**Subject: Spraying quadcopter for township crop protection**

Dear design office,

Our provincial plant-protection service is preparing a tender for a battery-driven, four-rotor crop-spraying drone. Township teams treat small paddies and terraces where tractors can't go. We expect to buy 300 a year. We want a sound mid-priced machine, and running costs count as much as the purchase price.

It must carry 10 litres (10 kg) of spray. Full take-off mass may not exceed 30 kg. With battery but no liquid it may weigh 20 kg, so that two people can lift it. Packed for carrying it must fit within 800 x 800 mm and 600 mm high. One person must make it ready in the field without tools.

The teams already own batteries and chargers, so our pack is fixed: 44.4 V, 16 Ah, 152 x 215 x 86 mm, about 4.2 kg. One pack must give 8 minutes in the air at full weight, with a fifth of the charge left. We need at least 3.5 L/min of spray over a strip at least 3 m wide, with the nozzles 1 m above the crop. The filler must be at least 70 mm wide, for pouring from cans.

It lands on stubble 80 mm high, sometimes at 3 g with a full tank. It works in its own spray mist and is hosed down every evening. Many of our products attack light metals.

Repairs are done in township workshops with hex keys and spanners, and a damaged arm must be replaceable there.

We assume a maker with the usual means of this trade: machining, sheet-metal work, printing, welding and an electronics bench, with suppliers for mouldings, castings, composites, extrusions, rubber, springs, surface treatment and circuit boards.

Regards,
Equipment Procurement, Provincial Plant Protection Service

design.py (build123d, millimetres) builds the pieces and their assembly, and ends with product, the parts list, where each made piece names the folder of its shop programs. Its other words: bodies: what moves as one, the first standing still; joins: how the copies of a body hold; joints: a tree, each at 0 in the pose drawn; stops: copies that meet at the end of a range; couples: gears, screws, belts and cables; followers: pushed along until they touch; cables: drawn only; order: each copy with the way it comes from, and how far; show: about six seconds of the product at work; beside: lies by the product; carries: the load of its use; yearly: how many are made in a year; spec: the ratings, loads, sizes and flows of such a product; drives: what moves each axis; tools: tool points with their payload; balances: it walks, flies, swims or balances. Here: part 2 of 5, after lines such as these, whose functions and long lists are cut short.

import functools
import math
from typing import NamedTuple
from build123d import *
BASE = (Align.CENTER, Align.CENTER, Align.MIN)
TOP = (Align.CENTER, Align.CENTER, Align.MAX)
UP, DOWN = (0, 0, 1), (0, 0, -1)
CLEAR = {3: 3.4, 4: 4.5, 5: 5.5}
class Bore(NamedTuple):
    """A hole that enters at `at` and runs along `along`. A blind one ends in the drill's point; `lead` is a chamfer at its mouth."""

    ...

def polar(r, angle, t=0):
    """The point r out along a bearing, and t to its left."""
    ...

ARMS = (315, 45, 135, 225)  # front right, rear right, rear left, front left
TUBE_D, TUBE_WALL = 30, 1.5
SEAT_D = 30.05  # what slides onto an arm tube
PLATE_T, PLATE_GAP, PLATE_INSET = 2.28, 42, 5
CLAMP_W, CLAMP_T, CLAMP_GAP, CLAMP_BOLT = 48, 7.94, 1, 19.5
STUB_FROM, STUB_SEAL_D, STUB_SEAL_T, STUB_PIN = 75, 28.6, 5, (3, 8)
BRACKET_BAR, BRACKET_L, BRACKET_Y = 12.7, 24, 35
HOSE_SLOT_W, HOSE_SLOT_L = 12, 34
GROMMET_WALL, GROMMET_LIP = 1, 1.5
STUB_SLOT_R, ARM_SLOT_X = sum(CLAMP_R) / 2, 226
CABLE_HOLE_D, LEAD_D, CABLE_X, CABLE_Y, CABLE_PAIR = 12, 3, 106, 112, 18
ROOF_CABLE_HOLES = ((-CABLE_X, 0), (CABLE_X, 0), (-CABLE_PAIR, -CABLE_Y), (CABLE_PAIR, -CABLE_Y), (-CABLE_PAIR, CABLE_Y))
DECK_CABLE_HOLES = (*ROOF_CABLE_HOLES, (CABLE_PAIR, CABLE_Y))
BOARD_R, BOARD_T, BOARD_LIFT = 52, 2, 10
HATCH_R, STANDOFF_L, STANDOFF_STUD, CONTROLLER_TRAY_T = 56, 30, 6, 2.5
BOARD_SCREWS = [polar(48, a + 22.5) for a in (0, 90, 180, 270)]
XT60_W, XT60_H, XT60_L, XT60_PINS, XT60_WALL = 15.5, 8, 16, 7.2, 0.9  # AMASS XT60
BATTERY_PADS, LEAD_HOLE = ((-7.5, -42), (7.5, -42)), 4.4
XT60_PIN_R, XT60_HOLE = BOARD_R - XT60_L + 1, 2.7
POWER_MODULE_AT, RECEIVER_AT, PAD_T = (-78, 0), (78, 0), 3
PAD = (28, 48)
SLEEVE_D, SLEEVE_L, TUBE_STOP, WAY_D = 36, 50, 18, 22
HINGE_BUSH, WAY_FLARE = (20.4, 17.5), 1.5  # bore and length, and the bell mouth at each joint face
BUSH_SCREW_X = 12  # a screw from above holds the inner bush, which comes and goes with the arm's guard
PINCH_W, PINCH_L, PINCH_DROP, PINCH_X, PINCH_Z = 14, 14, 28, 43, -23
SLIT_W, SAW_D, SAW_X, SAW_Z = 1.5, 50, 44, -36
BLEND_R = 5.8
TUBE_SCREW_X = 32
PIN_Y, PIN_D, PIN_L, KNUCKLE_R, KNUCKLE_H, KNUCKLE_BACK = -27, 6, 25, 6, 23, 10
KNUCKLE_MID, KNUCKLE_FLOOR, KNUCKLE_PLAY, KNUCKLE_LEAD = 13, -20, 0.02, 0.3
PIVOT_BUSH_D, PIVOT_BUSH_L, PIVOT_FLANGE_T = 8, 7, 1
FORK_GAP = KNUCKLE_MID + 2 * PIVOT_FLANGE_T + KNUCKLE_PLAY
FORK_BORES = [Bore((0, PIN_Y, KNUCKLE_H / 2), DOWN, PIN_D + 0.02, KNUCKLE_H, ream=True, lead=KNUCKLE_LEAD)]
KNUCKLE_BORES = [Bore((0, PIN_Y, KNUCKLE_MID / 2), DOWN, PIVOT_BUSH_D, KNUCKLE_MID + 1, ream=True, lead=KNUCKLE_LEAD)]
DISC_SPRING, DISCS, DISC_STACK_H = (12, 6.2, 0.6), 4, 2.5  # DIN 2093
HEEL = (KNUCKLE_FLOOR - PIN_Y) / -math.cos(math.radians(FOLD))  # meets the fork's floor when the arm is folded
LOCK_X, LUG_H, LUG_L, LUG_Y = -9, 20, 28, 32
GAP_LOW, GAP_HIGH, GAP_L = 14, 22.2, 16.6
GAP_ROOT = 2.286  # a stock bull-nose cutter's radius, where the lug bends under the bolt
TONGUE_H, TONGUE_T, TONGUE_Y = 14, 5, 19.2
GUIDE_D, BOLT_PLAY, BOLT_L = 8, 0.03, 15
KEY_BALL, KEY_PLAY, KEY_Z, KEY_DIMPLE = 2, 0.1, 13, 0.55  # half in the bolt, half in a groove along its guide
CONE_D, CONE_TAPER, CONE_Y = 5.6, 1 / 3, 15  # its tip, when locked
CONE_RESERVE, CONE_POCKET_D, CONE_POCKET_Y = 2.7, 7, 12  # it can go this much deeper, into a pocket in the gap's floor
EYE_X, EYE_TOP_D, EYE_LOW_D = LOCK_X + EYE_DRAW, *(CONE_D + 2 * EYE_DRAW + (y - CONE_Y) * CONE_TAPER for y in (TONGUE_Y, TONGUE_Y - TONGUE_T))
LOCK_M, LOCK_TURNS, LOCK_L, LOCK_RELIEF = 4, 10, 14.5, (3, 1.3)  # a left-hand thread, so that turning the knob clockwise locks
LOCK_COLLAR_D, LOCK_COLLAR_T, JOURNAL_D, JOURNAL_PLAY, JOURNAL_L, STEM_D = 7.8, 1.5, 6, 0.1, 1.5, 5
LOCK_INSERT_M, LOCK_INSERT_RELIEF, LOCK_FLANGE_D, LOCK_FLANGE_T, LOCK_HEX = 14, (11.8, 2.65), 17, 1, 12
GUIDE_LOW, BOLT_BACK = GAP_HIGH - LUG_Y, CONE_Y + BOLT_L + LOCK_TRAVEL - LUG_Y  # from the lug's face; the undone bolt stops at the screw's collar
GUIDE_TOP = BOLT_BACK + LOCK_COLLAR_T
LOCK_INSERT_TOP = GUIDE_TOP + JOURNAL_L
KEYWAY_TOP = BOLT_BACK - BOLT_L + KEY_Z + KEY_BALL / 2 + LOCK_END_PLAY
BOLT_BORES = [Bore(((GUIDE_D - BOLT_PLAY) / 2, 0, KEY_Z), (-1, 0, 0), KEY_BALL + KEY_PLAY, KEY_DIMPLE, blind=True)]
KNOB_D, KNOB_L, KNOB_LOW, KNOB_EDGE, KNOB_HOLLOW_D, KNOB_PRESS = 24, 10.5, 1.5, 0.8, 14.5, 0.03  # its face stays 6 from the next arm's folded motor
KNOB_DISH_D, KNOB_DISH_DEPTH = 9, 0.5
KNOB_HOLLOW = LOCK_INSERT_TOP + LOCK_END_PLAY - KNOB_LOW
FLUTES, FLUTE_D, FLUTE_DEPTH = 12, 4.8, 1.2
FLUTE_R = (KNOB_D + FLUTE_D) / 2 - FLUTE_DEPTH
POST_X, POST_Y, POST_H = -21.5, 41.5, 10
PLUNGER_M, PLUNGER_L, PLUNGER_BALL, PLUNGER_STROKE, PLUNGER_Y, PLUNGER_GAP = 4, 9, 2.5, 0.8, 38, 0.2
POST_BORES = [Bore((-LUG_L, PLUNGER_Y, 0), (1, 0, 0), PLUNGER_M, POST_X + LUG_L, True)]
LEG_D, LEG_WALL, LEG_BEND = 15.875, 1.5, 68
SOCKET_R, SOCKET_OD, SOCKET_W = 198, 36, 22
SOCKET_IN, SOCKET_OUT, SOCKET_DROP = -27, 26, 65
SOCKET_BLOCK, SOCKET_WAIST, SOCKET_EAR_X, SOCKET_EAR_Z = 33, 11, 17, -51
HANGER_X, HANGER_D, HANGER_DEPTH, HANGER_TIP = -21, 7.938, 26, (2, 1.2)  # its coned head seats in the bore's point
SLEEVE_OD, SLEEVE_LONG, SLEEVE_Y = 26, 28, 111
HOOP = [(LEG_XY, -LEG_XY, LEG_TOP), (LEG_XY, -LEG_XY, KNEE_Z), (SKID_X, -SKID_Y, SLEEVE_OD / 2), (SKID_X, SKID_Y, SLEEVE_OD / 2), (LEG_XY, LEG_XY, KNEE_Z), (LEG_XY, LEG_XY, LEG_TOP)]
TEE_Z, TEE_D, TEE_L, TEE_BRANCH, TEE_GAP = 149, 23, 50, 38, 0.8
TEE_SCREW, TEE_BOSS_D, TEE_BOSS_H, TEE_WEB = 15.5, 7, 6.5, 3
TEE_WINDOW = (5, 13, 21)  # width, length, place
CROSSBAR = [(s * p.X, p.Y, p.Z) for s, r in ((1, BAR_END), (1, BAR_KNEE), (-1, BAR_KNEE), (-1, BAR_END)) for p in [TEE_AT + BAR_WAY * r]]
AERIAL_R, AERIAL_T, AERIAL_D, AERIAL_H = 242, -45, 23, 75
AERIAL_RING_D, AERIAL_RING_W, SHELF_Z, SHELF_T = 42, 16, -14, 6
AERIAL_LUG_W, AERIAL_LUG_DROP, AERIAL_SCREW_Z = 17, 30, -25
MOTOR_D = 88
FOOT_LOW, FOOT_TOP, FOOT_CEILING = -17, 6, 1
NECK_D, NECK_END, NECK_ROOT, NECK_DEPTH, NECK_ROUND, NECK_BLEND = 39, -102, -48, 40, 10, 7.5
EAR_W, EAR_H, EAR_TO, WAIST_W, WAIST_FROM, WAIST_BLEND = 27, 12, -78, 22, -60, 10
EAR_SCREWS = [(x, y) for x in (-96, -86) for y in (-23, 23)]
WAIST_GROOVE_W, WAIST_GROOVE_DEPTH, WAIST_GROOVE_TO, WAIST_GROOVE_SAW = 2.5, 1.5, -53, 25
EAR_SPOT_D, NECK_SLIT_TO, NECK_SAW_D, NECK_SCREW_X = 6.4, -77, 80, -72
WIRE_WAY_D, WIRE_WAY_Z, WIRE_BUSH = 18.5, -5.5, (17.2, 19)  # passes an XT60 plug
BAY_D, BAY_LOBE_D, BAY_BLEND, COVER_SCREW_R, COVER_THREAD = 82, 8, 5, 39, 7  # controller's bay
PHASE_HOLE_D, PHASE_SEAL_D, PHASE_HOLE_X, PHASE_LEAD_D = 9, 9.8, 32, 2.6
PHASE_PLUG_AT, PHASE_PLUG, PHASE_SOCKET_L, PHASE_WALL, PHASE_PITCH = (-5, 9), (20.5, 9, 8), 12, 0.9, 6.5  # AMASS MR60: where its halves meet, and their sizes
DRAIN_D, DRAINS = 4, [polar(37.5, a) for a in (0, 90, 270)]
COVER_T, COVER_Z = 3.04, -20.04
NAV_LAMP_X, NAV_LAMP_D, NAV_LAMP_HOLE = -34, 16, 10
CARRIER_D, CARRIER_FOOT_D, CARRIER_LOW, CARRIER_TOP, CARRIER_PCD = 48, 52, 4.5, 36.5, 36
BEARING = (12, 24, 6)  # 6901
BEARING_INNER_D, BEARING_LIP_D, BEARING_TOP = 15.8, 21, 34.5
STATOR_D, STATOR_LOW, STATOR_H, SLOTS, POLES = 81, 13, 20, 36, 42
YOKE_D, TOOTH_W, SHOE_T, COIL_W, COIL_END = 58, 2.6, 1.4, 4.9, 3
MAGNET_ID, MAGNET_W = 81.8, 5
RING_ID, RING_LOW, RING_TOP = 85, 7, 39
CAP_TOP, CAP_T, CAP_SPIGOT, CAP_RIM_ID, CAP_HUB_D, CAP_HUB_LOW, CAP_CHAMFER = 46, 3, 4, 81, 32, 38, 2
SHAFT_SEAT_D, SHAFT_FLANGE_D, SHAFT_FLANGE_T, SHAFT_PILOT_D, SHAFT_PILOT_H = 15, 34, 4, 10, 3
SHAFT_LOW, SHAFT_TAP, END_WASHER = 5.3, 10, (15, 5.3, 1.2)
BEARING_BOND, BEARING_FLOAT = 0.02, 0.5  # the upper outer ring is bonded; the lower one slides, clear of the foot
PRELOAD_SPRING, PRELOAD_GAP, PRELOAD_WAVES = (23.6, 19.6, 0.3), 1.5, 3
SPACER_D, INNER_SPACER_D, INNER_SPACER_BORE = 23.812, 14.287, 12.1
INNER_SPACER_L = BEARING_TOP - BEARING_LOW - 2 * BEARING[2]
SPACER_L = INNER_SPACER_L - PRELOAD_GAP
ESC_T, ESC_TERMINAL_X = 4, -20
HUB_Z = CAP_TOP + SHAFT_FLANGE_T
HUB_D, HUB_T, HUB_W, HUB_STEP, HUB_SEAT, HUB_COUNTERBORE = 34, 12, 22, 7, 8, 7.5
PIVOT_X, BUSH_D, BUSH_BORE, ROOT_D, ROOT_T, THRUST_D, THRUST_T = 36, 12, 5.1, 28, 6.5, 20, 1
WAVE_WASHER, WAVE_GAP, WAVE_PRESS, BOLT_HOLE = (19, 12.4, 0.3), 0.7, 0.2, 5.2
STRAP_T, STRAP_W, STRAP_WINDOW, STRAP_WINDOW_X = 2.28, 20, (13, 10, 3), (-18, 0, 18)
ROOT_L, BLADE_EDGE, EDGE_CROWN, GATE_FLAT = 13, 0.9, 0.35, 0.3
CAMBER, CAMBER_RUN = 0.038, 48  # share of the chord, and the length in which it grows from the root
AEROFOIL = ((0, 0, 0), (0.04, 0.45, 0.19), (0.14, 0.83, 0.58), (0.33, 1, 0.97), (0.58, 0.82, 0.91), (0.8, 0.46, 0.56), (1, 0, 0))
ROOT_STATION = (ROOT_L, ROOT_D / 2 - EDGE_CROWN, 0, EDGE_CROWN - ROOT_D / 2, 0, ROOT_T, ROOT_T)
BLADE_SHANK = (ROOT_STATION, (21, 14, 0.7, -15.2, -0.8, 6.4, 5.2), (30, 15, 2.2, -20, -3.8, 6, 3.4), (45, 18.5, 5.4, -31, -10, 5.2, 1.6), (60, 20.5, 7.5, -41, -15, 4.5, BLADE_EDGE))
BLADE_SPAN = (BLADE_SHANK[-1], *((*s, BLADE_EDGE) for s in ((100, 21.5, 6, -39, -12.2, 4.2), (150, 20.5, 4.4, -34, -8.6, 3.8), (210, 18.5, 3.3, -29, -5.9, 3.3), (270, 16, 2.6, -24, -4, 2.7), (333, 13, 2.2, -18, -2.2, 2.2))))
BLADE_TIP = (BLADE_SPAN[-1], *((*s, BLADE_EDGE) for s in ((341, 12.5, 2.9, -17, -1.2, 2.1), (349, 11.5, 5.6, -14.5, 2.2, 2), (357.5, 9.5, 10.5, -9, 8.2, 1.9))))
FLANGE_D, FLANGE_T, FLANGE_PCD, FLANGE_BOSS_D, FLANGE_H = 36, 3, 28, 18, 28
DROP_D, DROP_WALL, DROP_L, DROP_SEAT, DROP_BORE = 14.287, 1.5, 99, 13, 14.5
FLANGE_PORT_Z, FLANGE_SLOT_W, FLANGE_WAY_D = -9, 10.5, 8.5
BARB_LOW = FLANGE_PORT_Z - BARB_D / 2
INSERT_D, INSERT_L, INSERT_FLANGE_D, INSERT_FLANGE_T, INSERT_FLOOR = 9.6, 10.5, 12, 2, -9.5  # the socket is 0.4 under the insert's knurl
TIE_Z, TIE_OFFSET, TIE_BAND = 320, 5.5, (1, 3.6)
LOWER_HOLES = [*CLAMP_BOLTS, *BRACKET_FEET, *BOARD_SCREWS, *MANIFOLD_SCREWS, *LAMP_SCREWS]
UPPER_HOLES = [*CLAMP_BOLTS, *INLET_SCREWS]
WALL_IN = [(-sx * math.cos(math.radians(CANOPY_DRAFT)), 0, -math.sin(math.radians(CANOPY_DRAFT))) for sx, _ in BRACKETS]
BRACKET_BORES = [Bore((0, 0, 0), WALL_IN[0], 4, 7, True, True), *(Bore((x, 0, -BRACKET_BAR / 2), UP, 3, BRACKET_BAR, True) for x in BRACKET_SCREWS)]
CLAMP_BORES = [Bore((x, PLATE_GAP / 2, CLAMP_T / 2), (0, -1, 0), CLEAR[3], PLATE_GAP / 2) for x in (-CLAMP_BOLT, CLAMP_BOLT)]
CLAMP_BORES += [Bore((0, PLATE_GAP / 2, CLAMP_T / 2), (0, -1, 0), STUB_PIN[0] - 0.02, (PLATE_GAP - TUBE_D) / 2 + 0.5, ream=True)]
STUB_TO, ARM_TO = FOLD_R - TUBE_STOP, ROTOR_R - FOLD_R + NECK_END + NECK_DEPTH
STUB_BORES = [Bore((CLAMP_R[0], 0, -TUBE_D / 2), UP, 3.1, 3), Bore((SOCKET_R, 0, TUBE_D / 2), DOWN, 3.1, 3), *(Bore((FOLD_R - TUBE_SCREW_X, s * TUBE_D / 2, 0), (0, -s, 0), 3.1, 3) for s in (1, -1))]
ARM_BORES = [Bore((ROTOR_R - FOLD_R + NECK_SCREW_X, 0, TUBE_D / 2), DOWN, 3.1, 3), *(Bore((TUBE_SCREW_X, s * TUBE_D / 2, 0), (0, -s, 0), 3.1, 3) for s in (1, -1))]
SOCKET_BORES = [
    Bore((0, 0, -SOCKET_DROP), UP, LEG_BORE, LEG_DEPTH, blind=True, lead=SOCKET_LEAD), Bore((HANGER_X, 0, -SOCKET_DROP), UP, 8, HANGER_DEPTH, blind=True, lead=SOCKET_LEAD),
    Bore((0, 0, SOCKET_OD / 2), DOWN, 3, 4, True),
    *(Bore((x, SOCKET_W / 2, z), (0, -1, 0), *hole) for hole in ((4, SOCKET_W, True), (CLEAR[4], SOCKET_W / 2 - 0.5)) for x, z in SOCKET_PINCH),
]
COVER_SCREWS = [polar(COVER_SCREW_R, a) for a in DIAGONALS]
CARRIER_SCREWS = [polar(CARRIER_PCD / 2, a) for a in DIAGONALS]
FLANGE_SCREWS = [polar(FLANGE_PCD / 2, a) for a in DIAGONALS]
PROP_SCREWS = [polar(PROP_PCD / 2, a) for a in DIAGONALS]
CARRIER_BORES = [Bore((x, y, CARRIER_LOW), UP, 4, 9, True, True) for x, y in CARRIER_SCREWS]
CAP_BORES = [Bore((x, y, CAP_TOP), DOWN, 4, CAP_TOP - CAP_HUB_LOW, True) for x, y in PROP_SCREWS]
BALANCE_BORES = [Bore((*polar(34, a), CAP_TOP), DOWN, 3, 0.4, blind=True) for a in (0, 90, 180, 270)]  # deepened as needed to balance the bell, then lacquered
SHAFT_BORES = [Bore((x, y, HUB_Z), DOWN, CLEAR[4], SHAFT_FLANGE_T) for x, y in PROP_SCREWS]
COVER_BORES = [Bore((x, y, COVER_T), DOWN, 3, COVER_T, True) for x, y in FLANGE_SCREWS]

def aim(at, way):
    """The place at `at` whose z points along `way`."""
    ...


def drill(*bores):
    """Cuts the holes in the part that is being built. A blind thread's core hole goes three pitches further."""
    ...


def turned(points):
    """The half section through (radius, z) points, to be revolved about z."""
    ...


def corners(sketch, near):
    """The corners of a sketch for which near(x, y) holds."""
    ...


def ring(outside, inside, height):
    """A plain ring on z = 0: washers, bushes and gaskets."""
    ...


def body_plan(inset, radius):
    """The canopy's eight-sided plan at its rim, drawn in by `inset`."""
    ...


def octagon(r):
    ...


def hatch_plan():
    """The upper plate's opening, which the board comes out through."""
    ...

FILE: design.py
def plate_plan(lower):
    with BuildSketch() as plan:
        add(body_plan(PLATE_INSET if lower else PLATE_INSET + 1, 5))
        if lower:
            with PolarLocations(STUB_SLOT_R, 4, 45):
                SlotOverall(HOSE_SLOT_L, HOSE_SLOT_W, mode=Mode.SUBTRACT)
        else:
            add(hatch_plan(), mode=Mode.SUBTRACT)
        with Locations(*(DECK_CABLE_HOLES if lower else ROOF_CABLE_HOLES)):
            Circle(CABLE_HOLE_D / 2, mode=Mode.SUBTRACT)
        with Locations(*(LOWER_HOLES if lower else UPPER_HOLES)):
            Circle(CLEAR[3] / 2, mode=Mode.SUBTRACT)
    return plan.sketch


def make_lower_plate():
    with BuildPart() as plate:
        extrude(plate_plan(True), PLATE_T)
    return plate.part


def make_upper_plate():
    with BuildPart() as plate:
        extrude(plate_plan(False), PLATE_T)
    return plate.part


def clamp_plan():
    with BuildSketch() as plan:
        with Locations((0, CLAMP_GAP / 2)):
            Rectangle(CLAMP_W, (PLATE_GAP - CLAMP_GAP) / 2, align=(Align.CENTER, Align.MIN))
        Circle(TUBE_D / 2, mode=Mode.SUBTRACT)
    return plan.sketch


def make_root_clamp():
    """A pin in each inner lower half sets its stub's reach and roll."""
    with BuildPart() as clamp:
        extrude(clamp_plan(), CLAMP_T)
        drill(*CLAMP_BORES)
    return clamp.part


def make_canopy_bracket():
    """A bar whose end leans with the canopy's wall."""
    with BuildPart() as bracket:
        with Locations((-BRACKET_L, 0, 0)):
            Box(BRACKET_L + 2, BRACKET_BAR, BRACKET_BAR, align=(Align.MIN, Align.CENTER, Align.CENTER))
        split(bisect_by=Plane((0, 0, 0), z_dir=WALL_IN[0]))
        drill(*BRACKET_BORES)
    return bracket.part


def controller_tray_plan():
    with BuildSketch() as plan:
        Polygon(*octagon(BOARD_R), align=None)
        fillet(plan.vertices(), 4)
    return plan.sketch


def make_controller_tray():
    """Carries the flight controller in the hatch, on standoffs over the board."""
    with BuildPart() as tray:
        extrude(controller_tray_plan(), CONTROLLER_TRAY_T)
        with Locations(*BOARD_SCREWS):
            Hole(CLEAR[3] / 2)
    return tray.part


def make_distribution_board():
    with BuildPart() as board:
        with BuildSketch():
            Polygon(*octagon(BOARD_R), align=None)
        extrude(amount=BOARD_T)
        with Locations(*BOARD_SCREWS):
            Hole(1.6)
        with Locations(*BATTERY_PADS):
            Hole(LEAD_HOLE / 2)
        with Locations(*(polar(XT60_PIN_R, a, s * XT60_PINS / 2) for a in ARMS for s in (1, -1))):
            Hole(XT60_HOLE / 2)
    return board.part


def pad_plan():
    with BuildSketch() as plan:
        RectangleRounded(*PAD, 3)
    return plan.sketch


def make_damping_pad():
    with BuildPart() as pad:
        extrude(pad_plan(), PAD_T)
    return pad.part


# ================================================================ Arms
def arm_tube(start, end, slot_x, bores):
    """Tube along x, with a slot underneath for the hose."""
    with BuildPart() as tube:
        with BuildSketch(Plane.YZ.offset(start)):
            Circle(TUBE_D / 2)
            Circle(TUBE_D / 2 - TUBE_WALL, mode=Mode.SUBTRACT)
        extrude(amount=end - start)
        with BuildSketch():
            with Locations((slot_x, 0)):
                SlotOverall(HOSE_SLOT_L, HOSE_SLOT_W)
        extrude(amount=-TUBE_D, mode=Mode.SUBTRACT)
        drill(*bores)
    return tube.part


def make_arm_stub():
    return arm_tube(STUB_FROM, STUB_TO, STUB_SLOT_R, STUB_BORES)


def make_outer_arm():
    return arm_tube(TUBE_STOP, ARM_TO, ARM_SLOT_X, ARM_BORES)


def winged(*wings):
    """The sleeve's section across the arm, with blended wings (y from, y to, z from, z to)."""
    with BuildSketch() as section:
        Circle(SLEEVE_D / 2)
        for y0, y1, z0, z1 in wings:
            with Locations(((y0 + y1) / 2, (z0 + z1) / 2)):
                Rectangle(y1 - y0, z1 - z0)
        fillet(corners(section, lambda y, z: abs(math.hypot(y, z) - SLEEVE_D / 2) < 0.01 and abs(z) > 0.01), BLEND_R)
    return section.sketch


KNUCKLE_WING = (PIN_Y - KNUCKLE_R, 0, -KNUCKLE_H / 2, KNUCKLE_H / 2)
HEEL_WING = (PIN_Y - HEEL, 0, -KNUCKLE_H / 2, KNUCKLE_H / 2)
LUG_WING = (0, LUG_Y, -LUG_H / 2, LUG_H / 2)
TONGUE_WING = (0, GAP_HIGH, -TONGUE_H / 2, TONGUE_H / 2)
PINCH_WING = (-PINCH_W / 2, PINCH_W / 2, -PINCH_DROP, 0)


def hinge_sleeve(s, knuckle, lock):
    """What both hinge halves share: the socket for the tube on side s, its pinch lug, the cable way and the knuckle."""
    with BuildPart() as half:
        with BuildSketch(Plane.YZ):
            Circle(SLEEVE_D / 2)
        extrude(amount=s * SLEEVE_L)
        extrude(Plane.YZ.offset(s * SLEEVE_L) * winged(PINCH_WING), -s * PINCH_L, dir=(1, 0, 0))
        extrude(Plane.YZ * winged(knuckle), s * KNUCKLE_BACK, dir=(1, 0, 0))
        extrude(Plane.YZ * winged(lock), s * LUG_L, dir=(1, 0, 0))
        with Locations((0, PIN_Y)):
            Cylinder(KNUCKLE_R, KNUCKLE_H)
        drill(Bore((s * SLEEVE_L, 0, 0), (-s, 0, 0), SEAT_D, SLEEVE_L - TUBE_STOP), Bore((0, 0, 0), (s, 0, 0), WAY_D, SLEEVE_L, lead=WAY_FLARE))
        with Locations(aim((s * SLEEVE_L, 0, 0), (-s, 0, 0))):
            Cone(SEAT_D / 2 + 0.4, SEAT_D / 2, 0.4, align=BASE, mode=Mode.SUBTRACT)
        with Locations(aim((s * SAW_X, 0, SAW_Z), (0, 1, 0))):
            Cylinder(SAW_D / 2, SLIT_W, mode=Mode.SUBTRACT)
        drill(Bore((s * PINCH_X, PINCH_W / 2, PINCH_Z), (0, -1, 0), 3, PINCH_W, True), Bore((s * PINCH_X, PINCH_W / 2 + 3, PINCH_Z), (0, -1, 0), CLEAR[3], PINCH_W / 2 + 3))
        drill(Bore((s * TUBE_SCREW_X, SLEEVE_D / 2, 0), (0, -1, 0), 3, SLEEVE_D, True))
    return half.part


def post_section():
    with BuildSketch() as section:
        Polygon((LUG_Y, -LUG_H / 2), (POST_Y, -POST_H / 2), (POST_Y, POST_H / 2), (LUG_Y, LUG_H / 2), align=None)
    return section.sketch


def make_inner_hinge():
    """The fork, the lug with the tongue's gap and the thread for the lock's insert, and the post."""
    with BuildPart() as hinge:
        add(hinge_sleeve(-1, KNUCKLE_WING, LUG_WING))
        extrude(Plane.YZ.offset(-LUG_L) * post_section(), POST_X + LUG_L, dir=(1, 0, 0))
        with Locations((0, KNUCKLE_FLOOR)):
            Box(40, 20, FORK_GAP, align=(Align.CENTER, Align.MAX, Align.CENTER), mode=Mode.SUBTRACT)
        with BuildSketch() as gap:
            with Locations((0, GAP_LOW)):
                Rectangle(GAP_L, GAP_HIGH - GAP_LOW, align=(Align.MAX, Align.MIN))
            fillet(corners(gap, lambda x, y: x < LOCK_X and y > TONGUE_Y), GAP_ROOT)
        extrude(amount=SLEEVE_D / 2, both=True, mode=Mode.SUBTRACT)
        drill(Bore((LOCK_X, LUG_Y, 0), (0, -1, 0), LOCK_INSERT_M, LUG_Y - GAP_HIGH + GAP_ROOT, True), *POST_BORES, *FORK_BORES)
        drill(Bore((LOCK_X, GAP_LOW, 0), (0, -1, 0), CONE_POCKET_D, GAP_LOW - CONE_POCKET_Y))
        drill(Bore((-BUSH_SCREW_X, 0, SLEEVE_D / 2), DOWN, 3, (SLEEVE_D - WAY_D) / 2 + 0.5, True))
    return hinge.part


def make_outer_hinge():
    """The middle knuckle with its heel, and the tongue with its tapered eye."""
    with BuildPart() as hinge:
        add(hinge_sleeve(1, HEEL_WING, TONGUE_WING))
        for s in (1, -1):
            with Locations((0, KNUCKLE_FLOOR, s * (KNUCKLE_MID / 2 + 10))):
                Box(40, 20, 20, align=(Align.CENTER, Align.MAX, Align.CENTER), mode=Mode.SUBTRACT)
        with BuildSketch(Plane.XZ.offset(-TONGUE_Y)):
            with Locations((LOCK_X, 0)):
                Circle(TONGUE_H / 2)
                Rectangle(-LOCK_X, TONGUE_H, align=(Align.MIN, Align.CENTER))
        extrude(amount=TONGUE_T)
        with Locations(aim((EYE_X, TONGUE_Y, 0), (0, -1, 0))):
            Cone(EYE_TOP_D / 2, EYE_LOW_D / 2, TONGUE_T, align=BASE, mode=Mode.SUBTRACT)
        drill(*KNUCKLE_BORES)
    return hinge.part


def lock_insert_outline():
    """From the thread's tip, past its relief, to the flange's top; z = 0 is the lug's face."""
    r, f, (neck, relief) = LOCK_INSERT_M / 2, LOCK_FLANGE_D / 2, LOCK_INSERT_RELIEF
    return [(neck / 2, GUIDE_LOW), (r, GUIDE_LOW + r - neck / 2), (r, -relief), (neck / 2, -relief), (neck / 2, 0), (f, 0), (f, LOCK_FLANGE_T)]


def lock_hexagon():
    with BuildSketch() as plan:
        RegularPolygon(LOCK_HEX / 2, 6, major_radius=False)
    return plan.sketch


def keyway(low):
    return Bore((GUIDE_D / 2, 0, low), UP, KEY_BALL + KEY_PLAY, KEYWAY_TOP - low, blind=True)


def make_lock_insert():
    """The bolt's guide, whose top is the lock screw's thrust bearing. It is packed with grease and screwed into the lug with threadlocker"""
    with BuildPart() as insert:
        revolve(turned([(0, GUIDE_LOW), *lock_insert_outline(), (0, LOCK_FLANGE_T)]), Axis.Z)
        extrude(lock_hexagon(), LOCK_INSERT_TOP)
        drill(keyway(GUIDE_LOW), Bore((0, 0, GUIDE_LOW), UP, GUIDE_D, GUIDE_TOP - GUIDE_LOW), Bore((0, 0, GUIDE_TOP), UP, JOURNAL_D + JOURNAL_PLAY, JOURNAL_L))
    return insert.part


def lock_bolt_outline():
    """From the cone's tip at z = 0 to the chamfer at its back."""
    r = (GUIDE_D - BOLT_PLAY) / 2
    return [(CONE_D / 2, 0), (r, (2 * r - CONE_D) / CONE_TAPER), (r, BOLT_L - 0.3), (r - 0.3, BOLT_L)]


def make_lock_bolt():
    """It is the lock screw's nut, and a dimple holds its key ball"""
    with BuildPart() as bolt:
        revolve(turned([(0, 0), *lock_bolt_outline(), (0, BOLT_L)]), Axis.Z)
        drill(Bore((0, 0, BOLT_L), DOWN, LOCK_M, BOLT_L, True), *BOLT_BORES)
    return bolt.part


def make_key_ball():
    with BuildPart() as ball:
        Sphere(KEY_BALL / 2)
    return ball.part


def lock_screw_outline():
    """From the tip, past thread, collar and journal, to the end of the stem, which is knurled for the knob; z = 0 is the collar's underside."""
    r, c, j, s, (neck, relief) = LOCK_M / 2, LOCK_COLLAR_D / 2, JOURNAL_D / 2, STEM_D / 2, LOCK_RELIEF
    shoulder, end = KNOB_LOW + KNOB_HOLLOW - BOLT_BACK, KNOB_LOW + KNOB_L - BOLT_BACK
    shank = [(neck / 2, -LOCK_L), (r, r - neck / 2 - LOCK_L), (r, -relief), (neck / 2, -relief), (neck / 2, 0)]
    return [*shank, (c, 0), (c, LOCK_COLLAR_T), (j, LOCK_COLLAR_T), (j, shoulder), (s, shoulder), (s, end - 0.4), (s - 0.4, end)]


def make_lock_screw():
    outline = lock_screw_outline()
    with BuildPart() as screw:
        revolve(turned([(0, -LOCK_L), *outline, (0, outline[-1][1])]), Axis.Z)
    return screw.part


def lock_knob_outline():
    """From the skirt's rim at z = 0 to the face."""
    k, e = KNOB_D / 2, KNOB_EDGE
    return [(k - e, 0), (k, e), (k, KNOB_L - e), (k - e, KNOB_L)]


def make_lock_knob():
    """Its skirt goes down over the insert's hexagon, and the lock screw's stem shows in the dish of its face."""
    with BuildPart() as knob:
        revolve(turned([(0, 0), *lock_knob_outline(), (0, KNOB_L)]), Axis.Z)
        drill(Bore((0, 0, 0), UP, KNOB_HOLLOW_D, KNOB_HOLLOW), Bore((0, 0, 0), UP, STEM_D - KNOB_PRESS, KNOB_L), Bore((0, 0, KNOB_L), DOWN, KNOB_DISH_D, KNOB_DISH_DEPTH))
        with PolarLocations(FLUTE_R, FLUTES):
            Cylinder(FLUTE_D / 2, KNOB_L, align=BASE, mode=Mode.SUBTRACT)
    return knob.part


# ================================================================ Legs
def socket_section():
    with BuildSketch() as section:
        Circle(SOCKET_OD / 2)
        Rectangle(SOCKET_W, SOCKET_DROP, align=(Align.CENTER, Align.MAX))
        fillet(corners(section, lambda y, z: -SOCKET_OD / 2 < z < -1), 3)
    return section.sketch


def socket_relief():
    """What is milled off the extrusion's outer side, seen across the arm."""
    with BuildSketch() as relief:
        Polygon((SOCKET_OUT + 9, -SOCKET_BLOCK), (SOCKET_WAIST, -SOCKET_BLOCK), (SOCKET_WAIST, SOCKET_EAR_Z), (SOCKET_EAR_X, SOCKET_EAR_Z), (SOCKET_EAR_X, -SOCKET_DROP - 9), (SOCKET_OUT + 9, -SOCKET_DROP - 9), align=None)
        fillet(corners(relief, lambda x, z: x == SOCKET_WAIST), 5)
    return relief.sketch


def make_leg_socket():
    """One slit and four screws pinch the arm stub, the leg and the tank hanger."""
    with BuildPart() as socket:
        extrude(Plane.YZ.offset(SOCKET_IN) * socket_section(), SOCKET_OUT - SOCKET_IN, dir=(1, 0, 0))
        extrude(Plane.XZ * socket_relief(), SOCKET_W, both=True, mode=Mode.SUBTRACT)
        drill(Bore((SOCKET_IN, 0, 0), (1, 0, 0), SEAT_D, SOCKET_OUT - SOCKET_IN), *SOCKET_BORES)
        Box(2 * SOCKET_DROP, SLIT_W, SOCKET_DROP, align=TOP, mode=Mode.SUBTRACT)
    return socket.part


def bent_tube(points):
    with BuildPart() as tube:
        with BuildLine() as path:
            FilletPolyline(*points, radius=LEG_BEND)
        with BuildSketch(Plane(points[0], z_dir=Vector(points[1]) - Vector(points[0]))):
            Circle(LEG_D / 2)
            Circle(LEG_D / 2 - LEG_WALL, mode=Mode.SUBTRACT)
        sweep(path=path.wire())
    return tube.part


def make_leg_hoop():
    return bent_tube(HOOP)


def make_crossbar():
    return bent_tube(CROSSBAR)


def make_tee_half():
    """x along the leg, y along the crossbar. Two halves face each other, each one's screw going into the other's boss."""
    with BuildPart() as half:
        Cylinder(TEE_D / 2, TEE_L + 2, rotation=(0, 90, 0))
        Cylinder(TEE_D / 2 - 0.3, TEE_BRANCH + 1, rotation=(-90, 0, 0), align=BASE)
        with BuildSketch():
            Polygon((-TEE_L / 2 + 2, 0), (TEE_L / 2 - 2, 0), (TEE_SCREW + 4, TEE_SCREW + 2), (TEE_SCREW + 2, TEE_SCREW + 4), (8, TEE_BRANCH - 10), (-8, TEE_BRANCH - 10), (-TEE_SCREW - 2, TEE_SCREW + 4), (-TEE_SCREW - 4, TEE_SCREW + 2), align=None)
        extrude(amount=TEE_WEB, taper=2)
        with Locations((-TEE_SCREW, TEE_SCREW), (TEE_SCREW, TEE_SCREW)):
            Cone(TEE_BOSS_D / 2, TEE_BOSS_D / 2 - 0.2, TEE_BOSS_H, align=BASE)
        with BuildSketch(Plane.XY.offset(TEE_GAP / 2)):
            with Locations((0, TEE_BRANCH)):
                Rectangle(TEE_L, TEE_BRANCH + TEE_D, align=(Align.CENTER, Align.MAX))
        extrude(amount=TEE_D, taper=1.5, mode=Mode.INTERSECT)
        Cylinder(LEG_D / 2, TEE_L + 2, rotation=(0, 90, 0), mode=Mode.SUBTRACT)
        Cylinder(LEG_D / 2 + 0.01, TEE_BRANCH + 1, rotation=(-90, 0, 0), align=BASE, mode=Mode.SUBTRACT)
        with BuildSketch(Plane.XY.offset(LEG_D / 2 - 2)):
            with Locations((0, TEE_WINDOW[2])):
                SlotOverall(TEE_WINDOW[1], TEE_WINDOW[0], rotation=90)
        extrude(amount=8, taper=-2, mode=Mode.SUBTRACT)
        drill(Bore((TEE_SCREW, TEE_SCREW, 0), UP, 3.2, TEE_BOSS_H), Bore((-TEE_SCREW, TEE_SCREW, 0), UP, 2.3, TEE_BOSS_H))
    return half.part


def make_skid_sleeve():
    with BuildPart() as sleeve:
        Cylinder(SLEEVE_OD / 2, SLEEVE_LONG)
        chamfer(sleeve.edges().filter_by(GeomType.CIRCLE), 3)
        Cylinder(LEG_D / 2 - 0.2, SLEEVE_LONG, mode=Mode.SUBTRACT)
    return sleeve.part


def make_aerial_clamp():
    """A slit ring on the arm stub, with a shelf for the aerial."""
    with BuildPart() as clamp:
        with BuildSketch(Plane.YZ):
            Circle(AERIAL_RING_D / 2)
            Rectangle(AERIAL_LUG_W, AERIAL_LUG_DROP, align=(Align.CENTER, Align.MAX))
            with Locations((0, SHELF_Z)):
                Rectangle(-AERIAL_T, SHELF_T, align=(Align.MAX, Align.MAX))
            Polygon((AERIAL_T + AERIAL_D / 2 + 1, SHELF_Z), (-10, SHELF_Z), (-20, 0), align=None)
        extrude(amount=AERIAL_RING_W / 2, both=True)
        with Locations((0, AERIAL_T, SHELF_Z)):
            Cylinder(AERIAL_D / 2 + 1, SHELF_T, align=TOP)
        Cylinder(TUBE_D / 2, AERIAL_RING_W, rotation=(0, 90, 0), mode=Mode.SUBTRACT)
        Box(AERIAL_RING_W, SLIT_W, AERIAL_LUG_DROP, align=TOP, mode=Mode.SUBTRACT)
        drill(Bore((0, AERIAL_LUG_W / 2, AERIAL_SCREW_Z), (0, -1, 0), 2.3, AERIAL_LUG_W), Bore((0, AERIAL_LUG_W / 2, AERIAL_SCREW_Z), (0, -1, 0), 3.2, AERIAL_LUG_W / 2))
        drill(Bore((0, AERIAL_T, SHELF_Z), DOWN, CLEAR[4], SHELF_T), Bore((0, AERIAL_T + 8, SHELF_Z), DOWN, 4, SHELF_T))
    return clamp.part


# ================================================================ Motor
def neck_section():
    with BuildSketch() as section:
        Circle(NECK_D / 2)
        Rectangle(2 * EAR_W, EAR_H)
        fillet(corners(section, lambda y, z: abs(y) < EAR_W - 1), NECK_BLEND)
    return section.sketch


def foot_plan():
    """The foot from above: the round tub, the waist and the ears."""
    with BuildSketch() as plan:
        Circle(MOTOR_D / 2)
        side = ((0, WAIST_W), (WAIST_FROM, WAIST_W), (EAR_TO, EAR_W), (NECK_END, EAR_W))
        Polygon(*side, *((x, -y) for x, y in side[::-1]), align=None)
        fillet(corners(plan, lambda x, y: abs(abs(y) - WAIST_W) < 0.01), WAIST_BLEND)
    return plan.sketch


def bay_plan():
    """The controller's bay, with four lobes left for the cover's screws"""
    with BuildSketch() as plan:
        Circle(BAY_D / 2)
        with Locations(*COVER_SCREWS):
            Circle(BAY_LOBE_D / 2, mode=Mode.SUBTRACT)
        fillet(corners(plan, lambda x, y: abs(math.hypot(x, y) - BAY_D / 2) < 0.01 and abs(y) > 1), BAY_BLEND)
    return plan.sketch


def waist_groove_path(side):
    """The path of the saw's centre that cuts the groove along one side of the waist."""
    y = side * (WAIST_W - WAIST_GROOVE_DEPTH + WAIST_GROOVE_SAW / 2)
    return [(WAIST_FROM, y), (WAIST_GROOVE_TO, y)]


def make_motor_foot():
    with BuildPart() as foot:
        with BuildSketch(Plane.YZ.offset(NECK_ROOT)):
            with Locations((0, FOOT_LOW)):
                Rectangle(MOTOR_D, FOOT_TOP - FOOT_LOW, align=(Align.CENTER, Align.MIN))
        extrude(amount=MOTOR_D / 2 - NECK_ROOT)
        extrude(Plane.YZ.offset(NECK_END) * neck_section(), NECK_ROOT - NECK_END, dir=(1, 0, 0))
        extrude(foot_plan(), NECK_D, both=True, mode=Mode.INTERSECT)
        with BuildSketch(Plane.XZ):
            with Locations((NECK_ROOT, NECK_D / 2)):
                Rectangle(NECK_ROUND, NECK_ROUND, align=(Align.MAX, Align.MAX))
            with Locations((NECK_ROOT - NECK_ROUND, NECK_D / 2 - NECK_ROUND)):
                Circle(NECK_ROUND, mode=Mode.SUBTRACT)
        extrude(amount=EAR_W, both=True, mode=Mode.SUBTRACT)
        extrude(Plane.XY.offset(FOOT_LOW) * bay_plan(), FOOT_CEILING - FOOT_LOW, dir=UP, mode=Mode.SUBTRACT)
        drill(Bore((NECK_END, 0, 0), (1, 0, 0), SEAT_D, NECK_DEPTH), Bore((NECK_END, 0, WIRE_WAY_Z), (1, 0, 0), WIRE_WAY_D, -NECK_END - BAY_D / 2 + 3, blind=True))
        with Locations(aim((NECK_END, 0, 0), (1, 0, 0))):
            Cone(SEAT_D / 2 + 0.4, SEAT_D / 2, 0.4, align=BASE, mode=Mode.SUBTRACT)
        with Locations((NECK_SLIT_TO, 0)):
            Box(30, 3 * EAR_W, SLIT_W, align=(Align.MAX, Align.CENTER, Align.CENTER), mode=Mode.SUBTRACT)
        with Locations(*(aim((NECK_SLIT_TO, s * (NECK_D + NECK_SAW_D) / 2, 0), (-1, 0, 0)) for s in (1, -1))):
            Cylinder(NECK_SAW_D / 2, SLIT_W, align=BASE, mode=Mode.SUBTRACT)
        with BuildSketch():
            for start, end in map(waist_groove_path, (1, -1)):
                SlotCenterPoint(((start[0] + end[0]) / 2, end[1]), end, WAIST_GROOVE_SAW)
        extrude(amount=WAIST_GROOVE_W / 2, both=True, mode=Mode.SUBTRACT)
        for x, y in EAR_SCREWS:
            drill(Bore((x, y, EAR_H / 2), UP, EAR_SPOT_D, NECK_D / 2), Bore((x, y, EAR_H / 2), DOWN, CLEAR[3], EAR_H / 2), Bore((x, y, 0), DOWN, 3, NECK_D / 2, True))
        drill(Bore((NECK_SCREW_X, 0, NECK_D / 2), DOWN, 3, 6, True))
        drill(Bore((0, 0, FOOT_TOP), DOWN, CARRIER_FOOT_D + 0.05, FOOT_TOP - CARRIER_LOW), Bore((0, 0, FOOT_TOP), DOWN, BEARING_LIP_D, 6), Bore((PHASE_HOLE_X, 0, FOOT_TOP), DOWN, PHASE_HOLE_D, 6))
        drill(*(Bore((x, y, FOOT_TOP), DOWN, CLEAR[4], 6) for x, y in CARRIER_SCREWS))
        drill(*(Bore((x, y, FOOT_LOW), UP, 3, COVER_THREAD, True, True) for x, y in COVER_SCREWS))
    return foot.part


def cover_plan():
    with BuildSketch() as plan:
        Circle(MOTOR_D / 2)
        with Locations(*COVER_SCREWS):
            Circle(CLEAR[3] / 2, mode=Mode.SUBTRACT)
        with Locations((NAV_LAMP_X, 0)):
            Circle(NAV_LAMP_HOLE / 2, mode=Mode.SUBTRACT)
        with Locations(*DRAINS):
            Circle(DRAIN_D / 2, mode=Mode.SUBTRACT)
    return plan.sketch


def make_foot_cover():
    with BuildPart() as cover:
        extrude(cover_plan(), COVER_T)
        drill(*COVER_BORES)
    return cover.part


def carrier_outline():
    """Outside and bore, both from the foot upward."""
    f, s, b, lip = CARRIER_FOOT_D / 2, CARRIER_D / 2, (BEARING[1] + BEARING_BOND) / 2, BEARING_LIP_D / 2
    outside = [(f - 0.4, CARRIER_LOW), (f, CARRIER_LOW + 0.4), (f, STATOR_LOW), (s, STATOR_LOW), (s, CARRIER_TOP - 0.8), (s - 0.8, CARRIER_TOP)]
    return outside, [(b + 0.4, CARRIER_LOW), (b, CARRIER_LOW + 0.4), (b, BEARING_TOP), (lip, BEARING_TOP), (lip, CARRIER_TOP)]


def make_stator_carrier():
    """Carries the stator outside and both bearings inside; the rotor's thrust ends on its lip. Its sizes are those after anodising"""
    outside, inside = carrier_outline()
    with BuildPart() as carrier:
        revolve(turned(outside + inside[::-1]), Axis.Z)
        drill(*CARRIER_BORES)
    return carrier.part

def make_bearing_spacer():
    return ring(SPACER_D, BEARING_LIP_D, SPACER_L)


def make_shaft_spacer():
    return ring(INNER_SPACER_D, INNER_SPACER_BORE, INNER_SPACER_L)


def shaft_outline():
    j, s, f, p, top = BEARING[0] / 2, (SHAFT_SEAT_D - 0.03) / 2, SHAFT_FLANGE_D / 2, SHAFT_PILOT_D / 2, HUB_Z + SHAFT_PILOT_H
    return [(j - 0.4, SHAFT_LOW), (j, SHAFT_LOW + 0.4), (j, BEARING_TOP), (s - 0.3, BEARING_TOP), (s, BEARING_TOP + 0.8), (s, CAP_TOP), (f, CAP_TOP), (f, HUB_Z), (p, HUB_Z), (p, top - 0.4), (p - 0.4, top)]


def make_rotor_shaft():
    with BuildPart() as shaft:
        revolve(turned([(0, SHAFT_LOW), *shaft_outline(), (0, HUB_Z + SHAFT_PILOT_H)]), Axis.Z)
        drill(Bore((0, 0, SHAFT_LOW), UP, 5, SHAFT_TAP, True, True), *SHAFT_BORES)
    return shaft.part


def cap_outline():
    """The rim from its spigot upward, and the lead-in of the shaft's seat."""
    r, s, b, low = MOTOR_D / 2, (RING_ID - 0.04) / 2, SHAFT_SEAT_D / 2, RING_TOP - CAP_SPIGOT
    return [(s - 0.3, low), (s, low + 0.8), (s, RING_TOP), (r, RING_TOP), (r, CAP_TOP - CAP_CHAMFER), (r - CAP_CHAMFER, CAP_TOP)], [(b + 0.5, CAP_TOP), (b, CAP_TOP - 0.5)]


def make_bell_cap():
    rim, mouth = cap_outline()
    hollow = [(SHAFT_SEAT_D / 2, CAP_HUB_LOW), (CAP_HUB_D / 2, CAP_HUB_LOW), (CAP_HUB_D / 2, CAP_TOP - CAP_T), (CAP_RIM_ID / 2, CAP_TOP - CAP_T), (CAP_RIM_ID / 2, RING_TOP - CAP_SPIGOT)]
    with BuildPart() as cap:
        revolve(turned(hollow + rim + mouth), Axis.Z)
        drill(*CAP_BORES, *BALANCE_BORES)
    return cap.part


def make_rotor_ring():
    """The magnets' return iron."""
    return ring(MOTOR_D, RING_ID, RING_TOP - RING_LOW)


# ================================================================ Propeller
def hub_plan():
    with BuildSketch() as plan:
        Circle(HUB_D / 2)
        SlotCenterToCenter(2 * PIVOT_X, HUB_W)
        fillet(corners(plan, lambda x, y: abs(x) < HUB_D / 2 and abs(y) > 1), 6)
    return plan.sketch


def make_propeller_hub():
    with BuildPart() as hub:
        extrude(hub_plan(), HUB_T)
        with BuildSketch():
            Rectangle(4 * PIVOT_X, 2 * HUB_D)
            Circle(HUB_D / 2, mode=Mode.SUBTRACT)
        extrude(amount=HUB_STEP, mode=Mode.SUBTRACT)
        drill(Bore((0, 0, 0), UP, SHAFT_PILOT_D + 0.03, HUB_T), *(Bore((x, 0, HUB_T), DOWN, BOLT_HOLE, HUB_T) for x in (-PIVOT_X, PIVOT_X)))
        with Locations(*((x, y, HUB_T) for x, y in PROP_SCREWS)):
            CounterBoreHole(CLEAR[4] / 2, HUB_COUNTERBORE / 2, HUB_T - HUB_SEAT)
    return hub.part


def strap_plan():
    with BuildSketch() as plan:
        SlotCenterToCenter(2 * PIVOT_X, STRAP_W)
        with Locations((-PIVOT_X, 0), (PIVOT_X, 0)):
            Circle(BOLT_HOLE / 2, mode=Mode.SUBTRACT)
        with Locations(*((x, 0) for x in STRAP_WINDOW_X)):
            RectangleRounded(*STRAP_WINDOW, mode=Mode.SUBTRACT)
    return plan.sketch


def make_blade_strap():
    with BuildPart() as strap:
        extrude(strap_plan(), STRAP_T)
    return strap.part


def make_blade_bush():
    """The bolt clamps hub, bush and strap solid; the blade turns on the bush, braked by the wave washer."""
    return ring(BUSH_D - 0.2, BUSH_BORE, WAVE_GAP + ROOT_T + 2 * THRUST_T)


def make_thrust_washer():
    return ring(THRUST_D, BUSH_D + 0.1, THRUST_T)


def chord_line(station, side=0):
    """Points from the leading to the trailing edge: on the mean line, or on the upper (1) or lower (-1) face."""
    x, ly, lz, ty, tz, thick, edge = station
    camber = CAMBER * (ly - ty) * min(max(x - ROOT_L, 0) / CAMBER_RUN, 1)
    return [(x, ly + (ty - ly) * u, lz + (tz - lz) * u + camber * bow + side * (edge + (thick - edge) * full) / 2) for u, full, bow in AEROFOIL]


def aerofoil(station):
    """A section across the blade, fullest at a third of its chord and cambered upward, with crowned edges."""
    x, ly, lz, ty, tz, *_ = station
    upper, lower = chord_line(station, 1), chord_line(station, -1)
    with BuildLine() as outline:
        Spline(*upper)
        ThreePointArc(upper[-1], (x, ty - EDGE_CROWN, tz), lower[-1])
        Spline(*lower[::-1])
        ThreePointArc(lower[0], (x, ly + EDGE_CROWN, lz), upper[0])
    return Face(outline.wire())


@functools.cache
def solid_blade():
    """Along x from its pivot, leading edge toward +y: 31 inch, with an upturned tip. The solid root runs into the aerofoil without a step."""
    r, h = ROOT_D / 2 - EDGE_CROWN, ROOT_T / 2
    with BuildPart() as blade:
        with BuildSketch(Plane.YZ):
            with BuildLine():
                Polyline((r, h), (0, h), (0, -h), (r, -h))
                ThreePointArc((r, -h), (ROOT_D / 2, 0), (r, h))
            make_face()
        revolve(axis=Axis.Z, revolution_arc=180)
        split(bisect_by=Plane.YZ.offset(GATE_FLAT - ROOT_D / 2))
        extrude(aerofoil(ROOT_STATION), ROOT_L, dir=(-1, 0, 0))
        for stations in (BLADE_SHANK, BLADE_SPAN, BLADE_TIP):
            loft([aerofoil(s) for s in stations])
    return blade.part


@functools.cache
def make_blade_ccw():
    """Blades are weighed and paired within 0.1 g, and each rotor is balanced with its pair on."""
    with BuildPart() as blade:
        add(solid_blade())
        Hole(BUSH_D / 2)
    return blade.part


def make_blade_cw():
    with BuildPart() as blade:
        add(make_blade_ccw())
        mirror(about=Plane.XZ, mode=Mode.REPLACE)
    return blade.part


# ================================================================ Nozzle
def flange_outline():
    f, b = FLANGE_D / 2, FLANGE_BOSS_D / 2
    return [(b - 0.8, -FLANGE_H), (b, 0.8 - FLANGE_H), (b, -FLANGE_T), (f, -FLANGE_T), (f, 0)]


def flange_slot():
    with BuildSketch() as slot:
        SlotCenterPoint((-FLANGE_D / 2, 0), (0, 0), FLANGE_SLOT_W)
    return slot.sketch


def make_nozzle_flange():
    """Carries the drop tube, and stays dry: the hose's elbow lies in its slot under the foot's cover, and lifts out with the liner once the flange is unscrewed"""
    with BuildPart() as flange:
        revolve(turned([(0, -FLANGE_H), *flange_outline(), (0, 0)]), Axis.Z)
        drill(Bore((0, 0, -FLANGE_H), UP, DROP_BORE, DROP_SEAT), Bore((0, 0, 0), DOWN, FLANGE_WAY_D, FLANGE_H))
        extrude(flange_slot(), -BARB_LOW, dir=DOWN, mode=Mode.SUBTRACT)
        drill(*(Bore((x, y, 0), DOWN, CLEAR[3], FLANGE_T) for x, y in FLANGE_SCREWS))
    return flange.part


def make_drop_tube():
    return ring(DROP_D, DROP_D - 2 * DROP_WALL, DROP_L)


# ================================================================ Standard parts
CAP_HEAD = {3: (5.5, 3, 2.5), 4: (7, 4, 3), 5: (8.5, 5, 4)}
BUTTON_HEAD = {3: (5.7, 1.65, 2), 4: (7.6, 2.2, 2.5), 5: (9.5, 2.75, 3)}
NUT = {"ISO10511 M3": (3, 5.5, 2.4, 4), "ISO7040 M5": (5, 8, 4.7, 6.2)}


@functools.cache
def make_screw(name):
    """ISO 4762 cap screw, ISO 7380 button screw or pan-head tapping screw, by its name."""
    kind, size = name.split()
    d, length = map(float, size.lstrip("M").split("x"))
    head, high, key = {"ISO4762": CAP_HEAD, "ISO7380": BUTTON_HEAD, "TAPPING": {2.9: (5.5, 2.4, 2)}}[kind][d]
    crown = [(head / 2, 0.9 * high), (0.45 * head, high)] if kind == "ISO4762" else [(head / 2, 0.15 * high), (0.45 * head, 0.4 * high), (0.3 * head, high)]
    with BuildPart() as screw:
        revolve(turned([(0, -length), (0.38 * d, -length), (d / 2, 0.12 * d - length), (d / 2, 0), (head / 2, 0), *crown, (0, high)]), Axis.Z)
        with BuildSketch(Plane.XY.offset(high)):
            RegularPolygon(key / 2, 6, major_radius=False)
        extrude(amount=-0.55 * high, mode=Mode.SUBTRACT)
    return screw.part


@functools.cache
def make_nut(name):
    d, flats, body, high = NUT[name]
    with BuildPart() as nut:
        with BuildSketch():
            RegularPolygon(flats / 2, 6, major_radius=False)
        extrude(amount=body)
        Cylinder(0.45 * flats, high, align=BASE)
        Hole(d / 2)
    return nut.part


def make_hinge_pin():
    """ISO 7379 shoulder screw 6 x 25, M5."""
    with BuildPart() as pin:
        revolve(turned([(0, 4.5), (4.6, 4.5), (5, 4.1), (5, 0), (2.99, 0), (2.99, -PIN_L), (2.5, -PIN_L), (2.5, -PIN_L - 9.5), (0, -PIN_L - 9.5)]), Axis.Z)
        with BuildSketch(Plane.XY.offset(4.5)):
            RegularPolygon(1.5, 6, major_radius=False)
        extrude(amount=-2.5, mode=Mode.SUBTRACT)
    return pin.part


def make_pivot_bush():
    """Its flange stands on z = 0, with a lead-in for the fork."""
    b, r, t = PIN_D / 2 + 0.01, PIVOT_BUSH_D / 2 + 0.015, PIVOT_FLANGE_T
    with BuildPart() as bush:
        revolve(turned([(b, t), (KNUCKLE_R - 0.4, t), (KNUCKLE_R, t - 0.4), (KNUCKLE_R, 0), (r, 0), (r, t - PIVOT_BUSH_L + 0.5), (r - 0.2, t - PIVOT_BUSH_L), (b, t - PIVOT_BUSH_L)]), Axis.Z)
    return bush.part


def make_disc_springs():
    """Four nested discs, 2.75 high when free. The nut presses them to 2.1 kN, which closes the fork on the bushes' flanges:
    that takes out the hinge's end play and holds a folded arm with about 4.5 N m. They are drawn as one"""
    outside, inside, thick = DISC_SPRING
    cone = DISC_STACK_H - DISCS * thick
    with BuildPart() as stack:
        revolve(turned([(outside / 2, 0), (outside / 2, DISC_STACK_H - cone), (inside / 2, DISC_STACK_H), (inside / 2, cone)]), Axis.Z)
    return stack.part


def make_plunger():
    """Ball plunger M4, its mouth on z = 0."""
    with BuildPart() as body:
        Cylinder(PLUNGER_M / 2, PLUNGER_L, align=TOP)
        drill(Bore((0, 0, 0), DOWN, PLUNGER_BALL + 0.05, PLUNGER_BALL))
        with Locations((0, 0, -PLUNGER_L)):
            Box(PLUNGER_M, 0.6, 1, align=BASE, mode=Mode.SUBTRACT)
    return body.part


def make_plunger_ball():
    with BuildPart() as ball:
        Sphere(PLUNGER_BALL / 2)
    return ball.part


def dowel(d, length):
    """ISO 2338 pin on z = 0."""
    with BuildPart() as pin:
        Cylinder(d / 2, length, align=BASE)
        chamfer(pin.edges().filter_by(GeomType.CIRCLE), 0.1 * d)
    return pin.part


def make_tank_insert():
    """Set hot in a blind moulded socket, so the wall stays whole. It is drawn at the socket's size: its knurls, 10 across, which the melt closes round, are left out"""
    r, f = INSERT_D / 2 + 0.02, INSERT_FLANGE_D / 2
    with BuildPart() as insert:
        revolve(turned([(f, INSERT_FLANGE_T), (f, 0), (r, 0), (r, -INSERT_L), (0, -INSERT_L), (0, INSERT_FLOOR), (2.5, INSERT_FLOOR), (2.5, INSERT_FLANGE_T)]), Axis.Z)
    return insert.part


def hex_spacer(length, stud=0):
    """M3, tapped from above; one with a stud is tapped 8 deep."""
    with BuildPart() as spacer:
        with BuildSketch():
            RegularPolygon(2.75, 6, major_radius=False)
        extrude(amount=length)
        drill(Bore((0, 0, length), DOWN, 3, 8 if stud else length))
        if stud:
            Cylinder(1.5, stud, align=TOP)
    return spacer.part


def make_wave_washer():
    """One wave, drawn a little into the thrust washer. Pressed 1 mm down from free, it brakes its blade with about 0.13 N m."""
    outside, inside, thick = WAVE_WASHER
    bow = WAVE_GAP + WAVE_PRESS - thick
    radius = (outside**2 / 4 + bow**2) / (2 * bow)
    with BuildPart() as washer:
        with BuildSketch(Plane.XZ):
            with Locations((0, bow - radius)):
                Circle(radius + thick)
                Circle(radius, mode=Mode.SUBTRACT)
        extrude(amount=outside, both=True)
        add(ring(outside, inside, 2).translate((0, 0, -0.5)), mode=Mode.INTERSECT)
    return washer.part


def make_preload_spring():
    """Between the spacer and the lower outer ring, drawn a little into the spacer. At 42 N/mm it preloads the bearings with 33 N, and 0.1 of error in the stack changes that by 4 N"""
    outside, inside, thick = PRELOAD_SPRING
    swing, turns = (PRELOAD_GAP + WAVE_PRESS - thick) / 2, [*range(0, 361, 10)]
    with BuildPart() as spring:
        for half in (turns[:19], turns[18:]):
            with BuildLine() as rims:
                for d in (outside, inside):
                    Spline(*((*polar(d / 2, a), swing * (1 + math.cos(math.radians(PRELOAD_WAVES * a)))) for a in half), tangents=[(*polar(0, a, 1), 0) for a in (half[0], half[-1])])
            extrude(Face.make_surface_from_curves(*rims.edges()), thick, dir=UP)
    return spring.part


def make_hinge_bush():
    """Lines the cable way, with a bell mouth at the joint face, z = 0"""
    r, (bore, long), flare = WAY_D / 2 - 0.05, HINGE_BUSH, WAY_FLARE
    with BuildPart() as bush:
        revolve(turned([(bore / 2 + flare, 0), (r + flare, 0), (r, flare), (r, long), (bore / 2 + 0.4, long), (bore / 2, long - 1.5), (bore / 2, flare)]), Axis.Z)
        drill(Bore((WAY_D / 2, 0, BUSH_SCREW_X), (-1, 0, 0), 3.1, 2))
    return bush.part


def make_plate_grommet():
    """It closes on one lead. The slit by which it is put round the lead is left out"""
    with BuildPart() as grommet:
        Cylinder(CABLE_HOLE_D / 2, PLATE_T + GROMMET_WALL, align=TOP)
        Cylinder(CABLE_HOLE_D / 2 + GROMMET_LIP, GROMMET_WALL, align=BASE)
        Hole(LEAD_D / 2)
    return grommet.part


def lead_seal(d, thick, leads):
    """A rubber insert that stops a hole round the leads (x, y, diameter). The slits by which they are laid in are left out"""
    with BuildPart() as seal:
        Cylinder(d / 2, thick, align=BASE)
        drill(*(Bore((x, y, 0), UP, lead, thick) for x, y, lead in leads))
    return seal.part


def make_slot_grommet():
    """Lines the hose's slot in an arm tube."""
    with BuildPart() as grommet:
        with BuildSketch():
            SlotOverall(HOSE_SLOT_L + 2 * GROMMET_LIP, HOSE_SLOT_W + 2 * GROMMET_LIP)
            SlotOverall(HOSE_SLOT_L - 2 * GROMMET_WALL, HOSE_SLOT_W - 2 * GROMMET_WALL, mode=Mode.SUBTRACT)
        extrude(amount=-TUBE_D)
        with BuildSketch(Plane.YZ):
            Circle(TUBE_D / 2 + GROMMET_WALL)
            Circle(TUBE_D / 2 - TUBE_WALL, mode=Mode.SUBTRACT)
        extrude(amount=HOSE_SLOT_L, both=True, mode=Mode.INTERSECT)
        add(arm_tube(-HOSE_SLOT_L, HOSE_SLOT_L, 0, []), mode=Mode.SUBTRACT)
    return grommet.part


def make_cable_tie():
    """Round a tank hanger and the lead that lies beside it, toward +y."""
    thick, wide = TIE_BAND
    with BuildPart() as tie:
        with BuildSketch():
            for g, mode in ((thick, Mode.ADD), (0, Mode.SUBTRACT)):
                Circle(HANGER_D / 2 + g, mode=mode)
                with Locations((0, TIE_OFFSET / 2)):
                    SlotCenterToCenter(TIE_OFFSET, LEAD_D + 2 * g, rotation=90, mode=mode)
            with Locations((0, -HANGER_D / 2 - thick / 2)):
                Rectangle(4, 4, align=(Align.CENTER, Align.MAX))
        extrude(amount=wide / 2, both=True)
    return tie.part


# ================================================================ Bought units
def make_stator_core():
    """Laminations of 36 slots, 81 x 20"""
    with BuildPart() as core:
        with BuildSketch():
            Circle(STATOR_D / 2)
            Circle(STATOR_D / 2 - SHOE_T, mode=Mode.SUBTRACT)
            with PolarLocations(STATOR_D / 2, SLOTS, 180 / SLOTS):
                Rectangle(5, 1.6, mode=Mode.SUBTRACT)
            with PolarLocations((STATOR_D + YOKE_D) / 4 - 0.5, SLOTS):
                Rectangle((STATOR_D - YOKE_D) / 2, TOOTH_W)
            Circle(YOKE_D / 2)
            Circle(CARRIER_D / 2 + 0.02, mode=Mode.SUBTRACT)
        extrude(amount=STATOR_H)
    return core.part


def make_stator_winding():
    """A coil round each tooth, joined by the phase ring underneath"""
    middle, long = (STATOR_D / 2 - SHOE_T + YOKE_D / 2) / 2, STATOR_D / 2 - SHOE_T - YOKE_D / 2 - 0.6
    with BuildPart() as winding:
        with Locations((0, 0, STATOR_H / 2)):
            with PolarLocations(middle, SLOTS):
                Box(long, COIL_W, STATOR_H + 2 * COIL_END)
                Box(long, TOOTH_W, STATOR_H, mode=Mode.SUBTRACT)
        with BuildSketch(Plane.XY.offset(-COIL_END)):
            Circle(PHASE_HOLE_X + 2)
            Circle(PHASE_HOLE_X - 2, mode=Mode.SUBTRACT)
        extrude(amount=-1)
    return winding.part


def make_magnet_ring():
    """42 arc magnets in their cage"""
    with BuildPart() as magnets:
        with BuildSketch():
            Circle(RING_ID / 2 - 0.02)
            Circle(MAGNET_ID / 2, mode=Mode.SUBTRACT)
            with PolarLocations(MAGNET_ID / 2, POLES):
                Rectangle(2.2, math.pi * MAGNET_ID / POLES - MAGNET_W, mode=Mode.SUBTRACT)
        extrude(amount=STATOR_H)
    return magnets.part


def phase_key(inset):
    """The keyed outline of the three-pole plug, on the plane where its halves meet."""
    w, h = PHASE_PLUG[0] / 2, PHASE_PLUG[2]
    with BuildSketch(Plane.XZ) as section:
        Polygon((-w, 0), (w, 0), (w, h - 2.5), (w - 2.5, h), (2.5 - w, h), (-w, h - 2.5), align=None)
        if inset:
            offset(amount=-inset, kind=Kind.INTERSECTION)
    return section.sketch


def make_phase_plug():
    """Soldered to the winding's three tails once they are through the foot"""
    with BuildPart() as plug:
        extrude(phase_key(0), PHASE_PLUG[1], dir=(0, -1, 0))
        extrude(phase_key(PHASE_WALL - 0.02), PHASE_SOCKET_L / 2 + 1, dir=(0, 1, 0))
    return plug.part


def make_speed_controller():
    """Potted board that lies on the foot's cover: twelve transistors, two capacitors, sealed lead outlets and the motor's socket"""
    with BuildPart() as esc:
        with BuildSketch():
            Circle(33)
            with Locations((NAV_LAMP_X, 0)):
                Circle(NAV_LAMP_HOLE / 2 + 2, mode=Mode.SUBTRACT)
            with Locations(*FLANGE_SCREWS):
                Circle(2.5, mode=Mode.SUBTRACT)
        extrude(amount=ESC_T)
        with Locations((20, -4, ESC_T)):
            with GridLocations(7, 5.5, 2, 6):
                Box(6, 5, 1.2, align=BASE)
        with Locations((-5, 26, ESC_T + 3.8)):
            Cylinder(4, 20, rotation=(0, 90, 0))
        with Locations((17, 17, ESC_T + 3.8)):
            Cylinder(4, 20, rotation=(0, 90, 0))
        with Locations((0, 0, ESC_T)):
            with Locations((0, -16)):
                Box(9, 9, 1.2, align=BASE)
            with Locations((ESC_TERMINAL_X, 0)):
                Box(4, 14, 9, align=BASE)
        extrude(Pos(*PHASE_PLUG_AT, ESC_T) * phase_key(0), PHASE_SOCKET_L, dir=(0, 1, 0))
        extrude(Pos(*PHASE_PLUG_AT, ESC_T) * phase_key(PHASE_WALL), PHASE_SOCKET_L / 2 + 1.5, dir=(0, 1, 0), mode=Mode.SUBTRACT)
    return esc.part
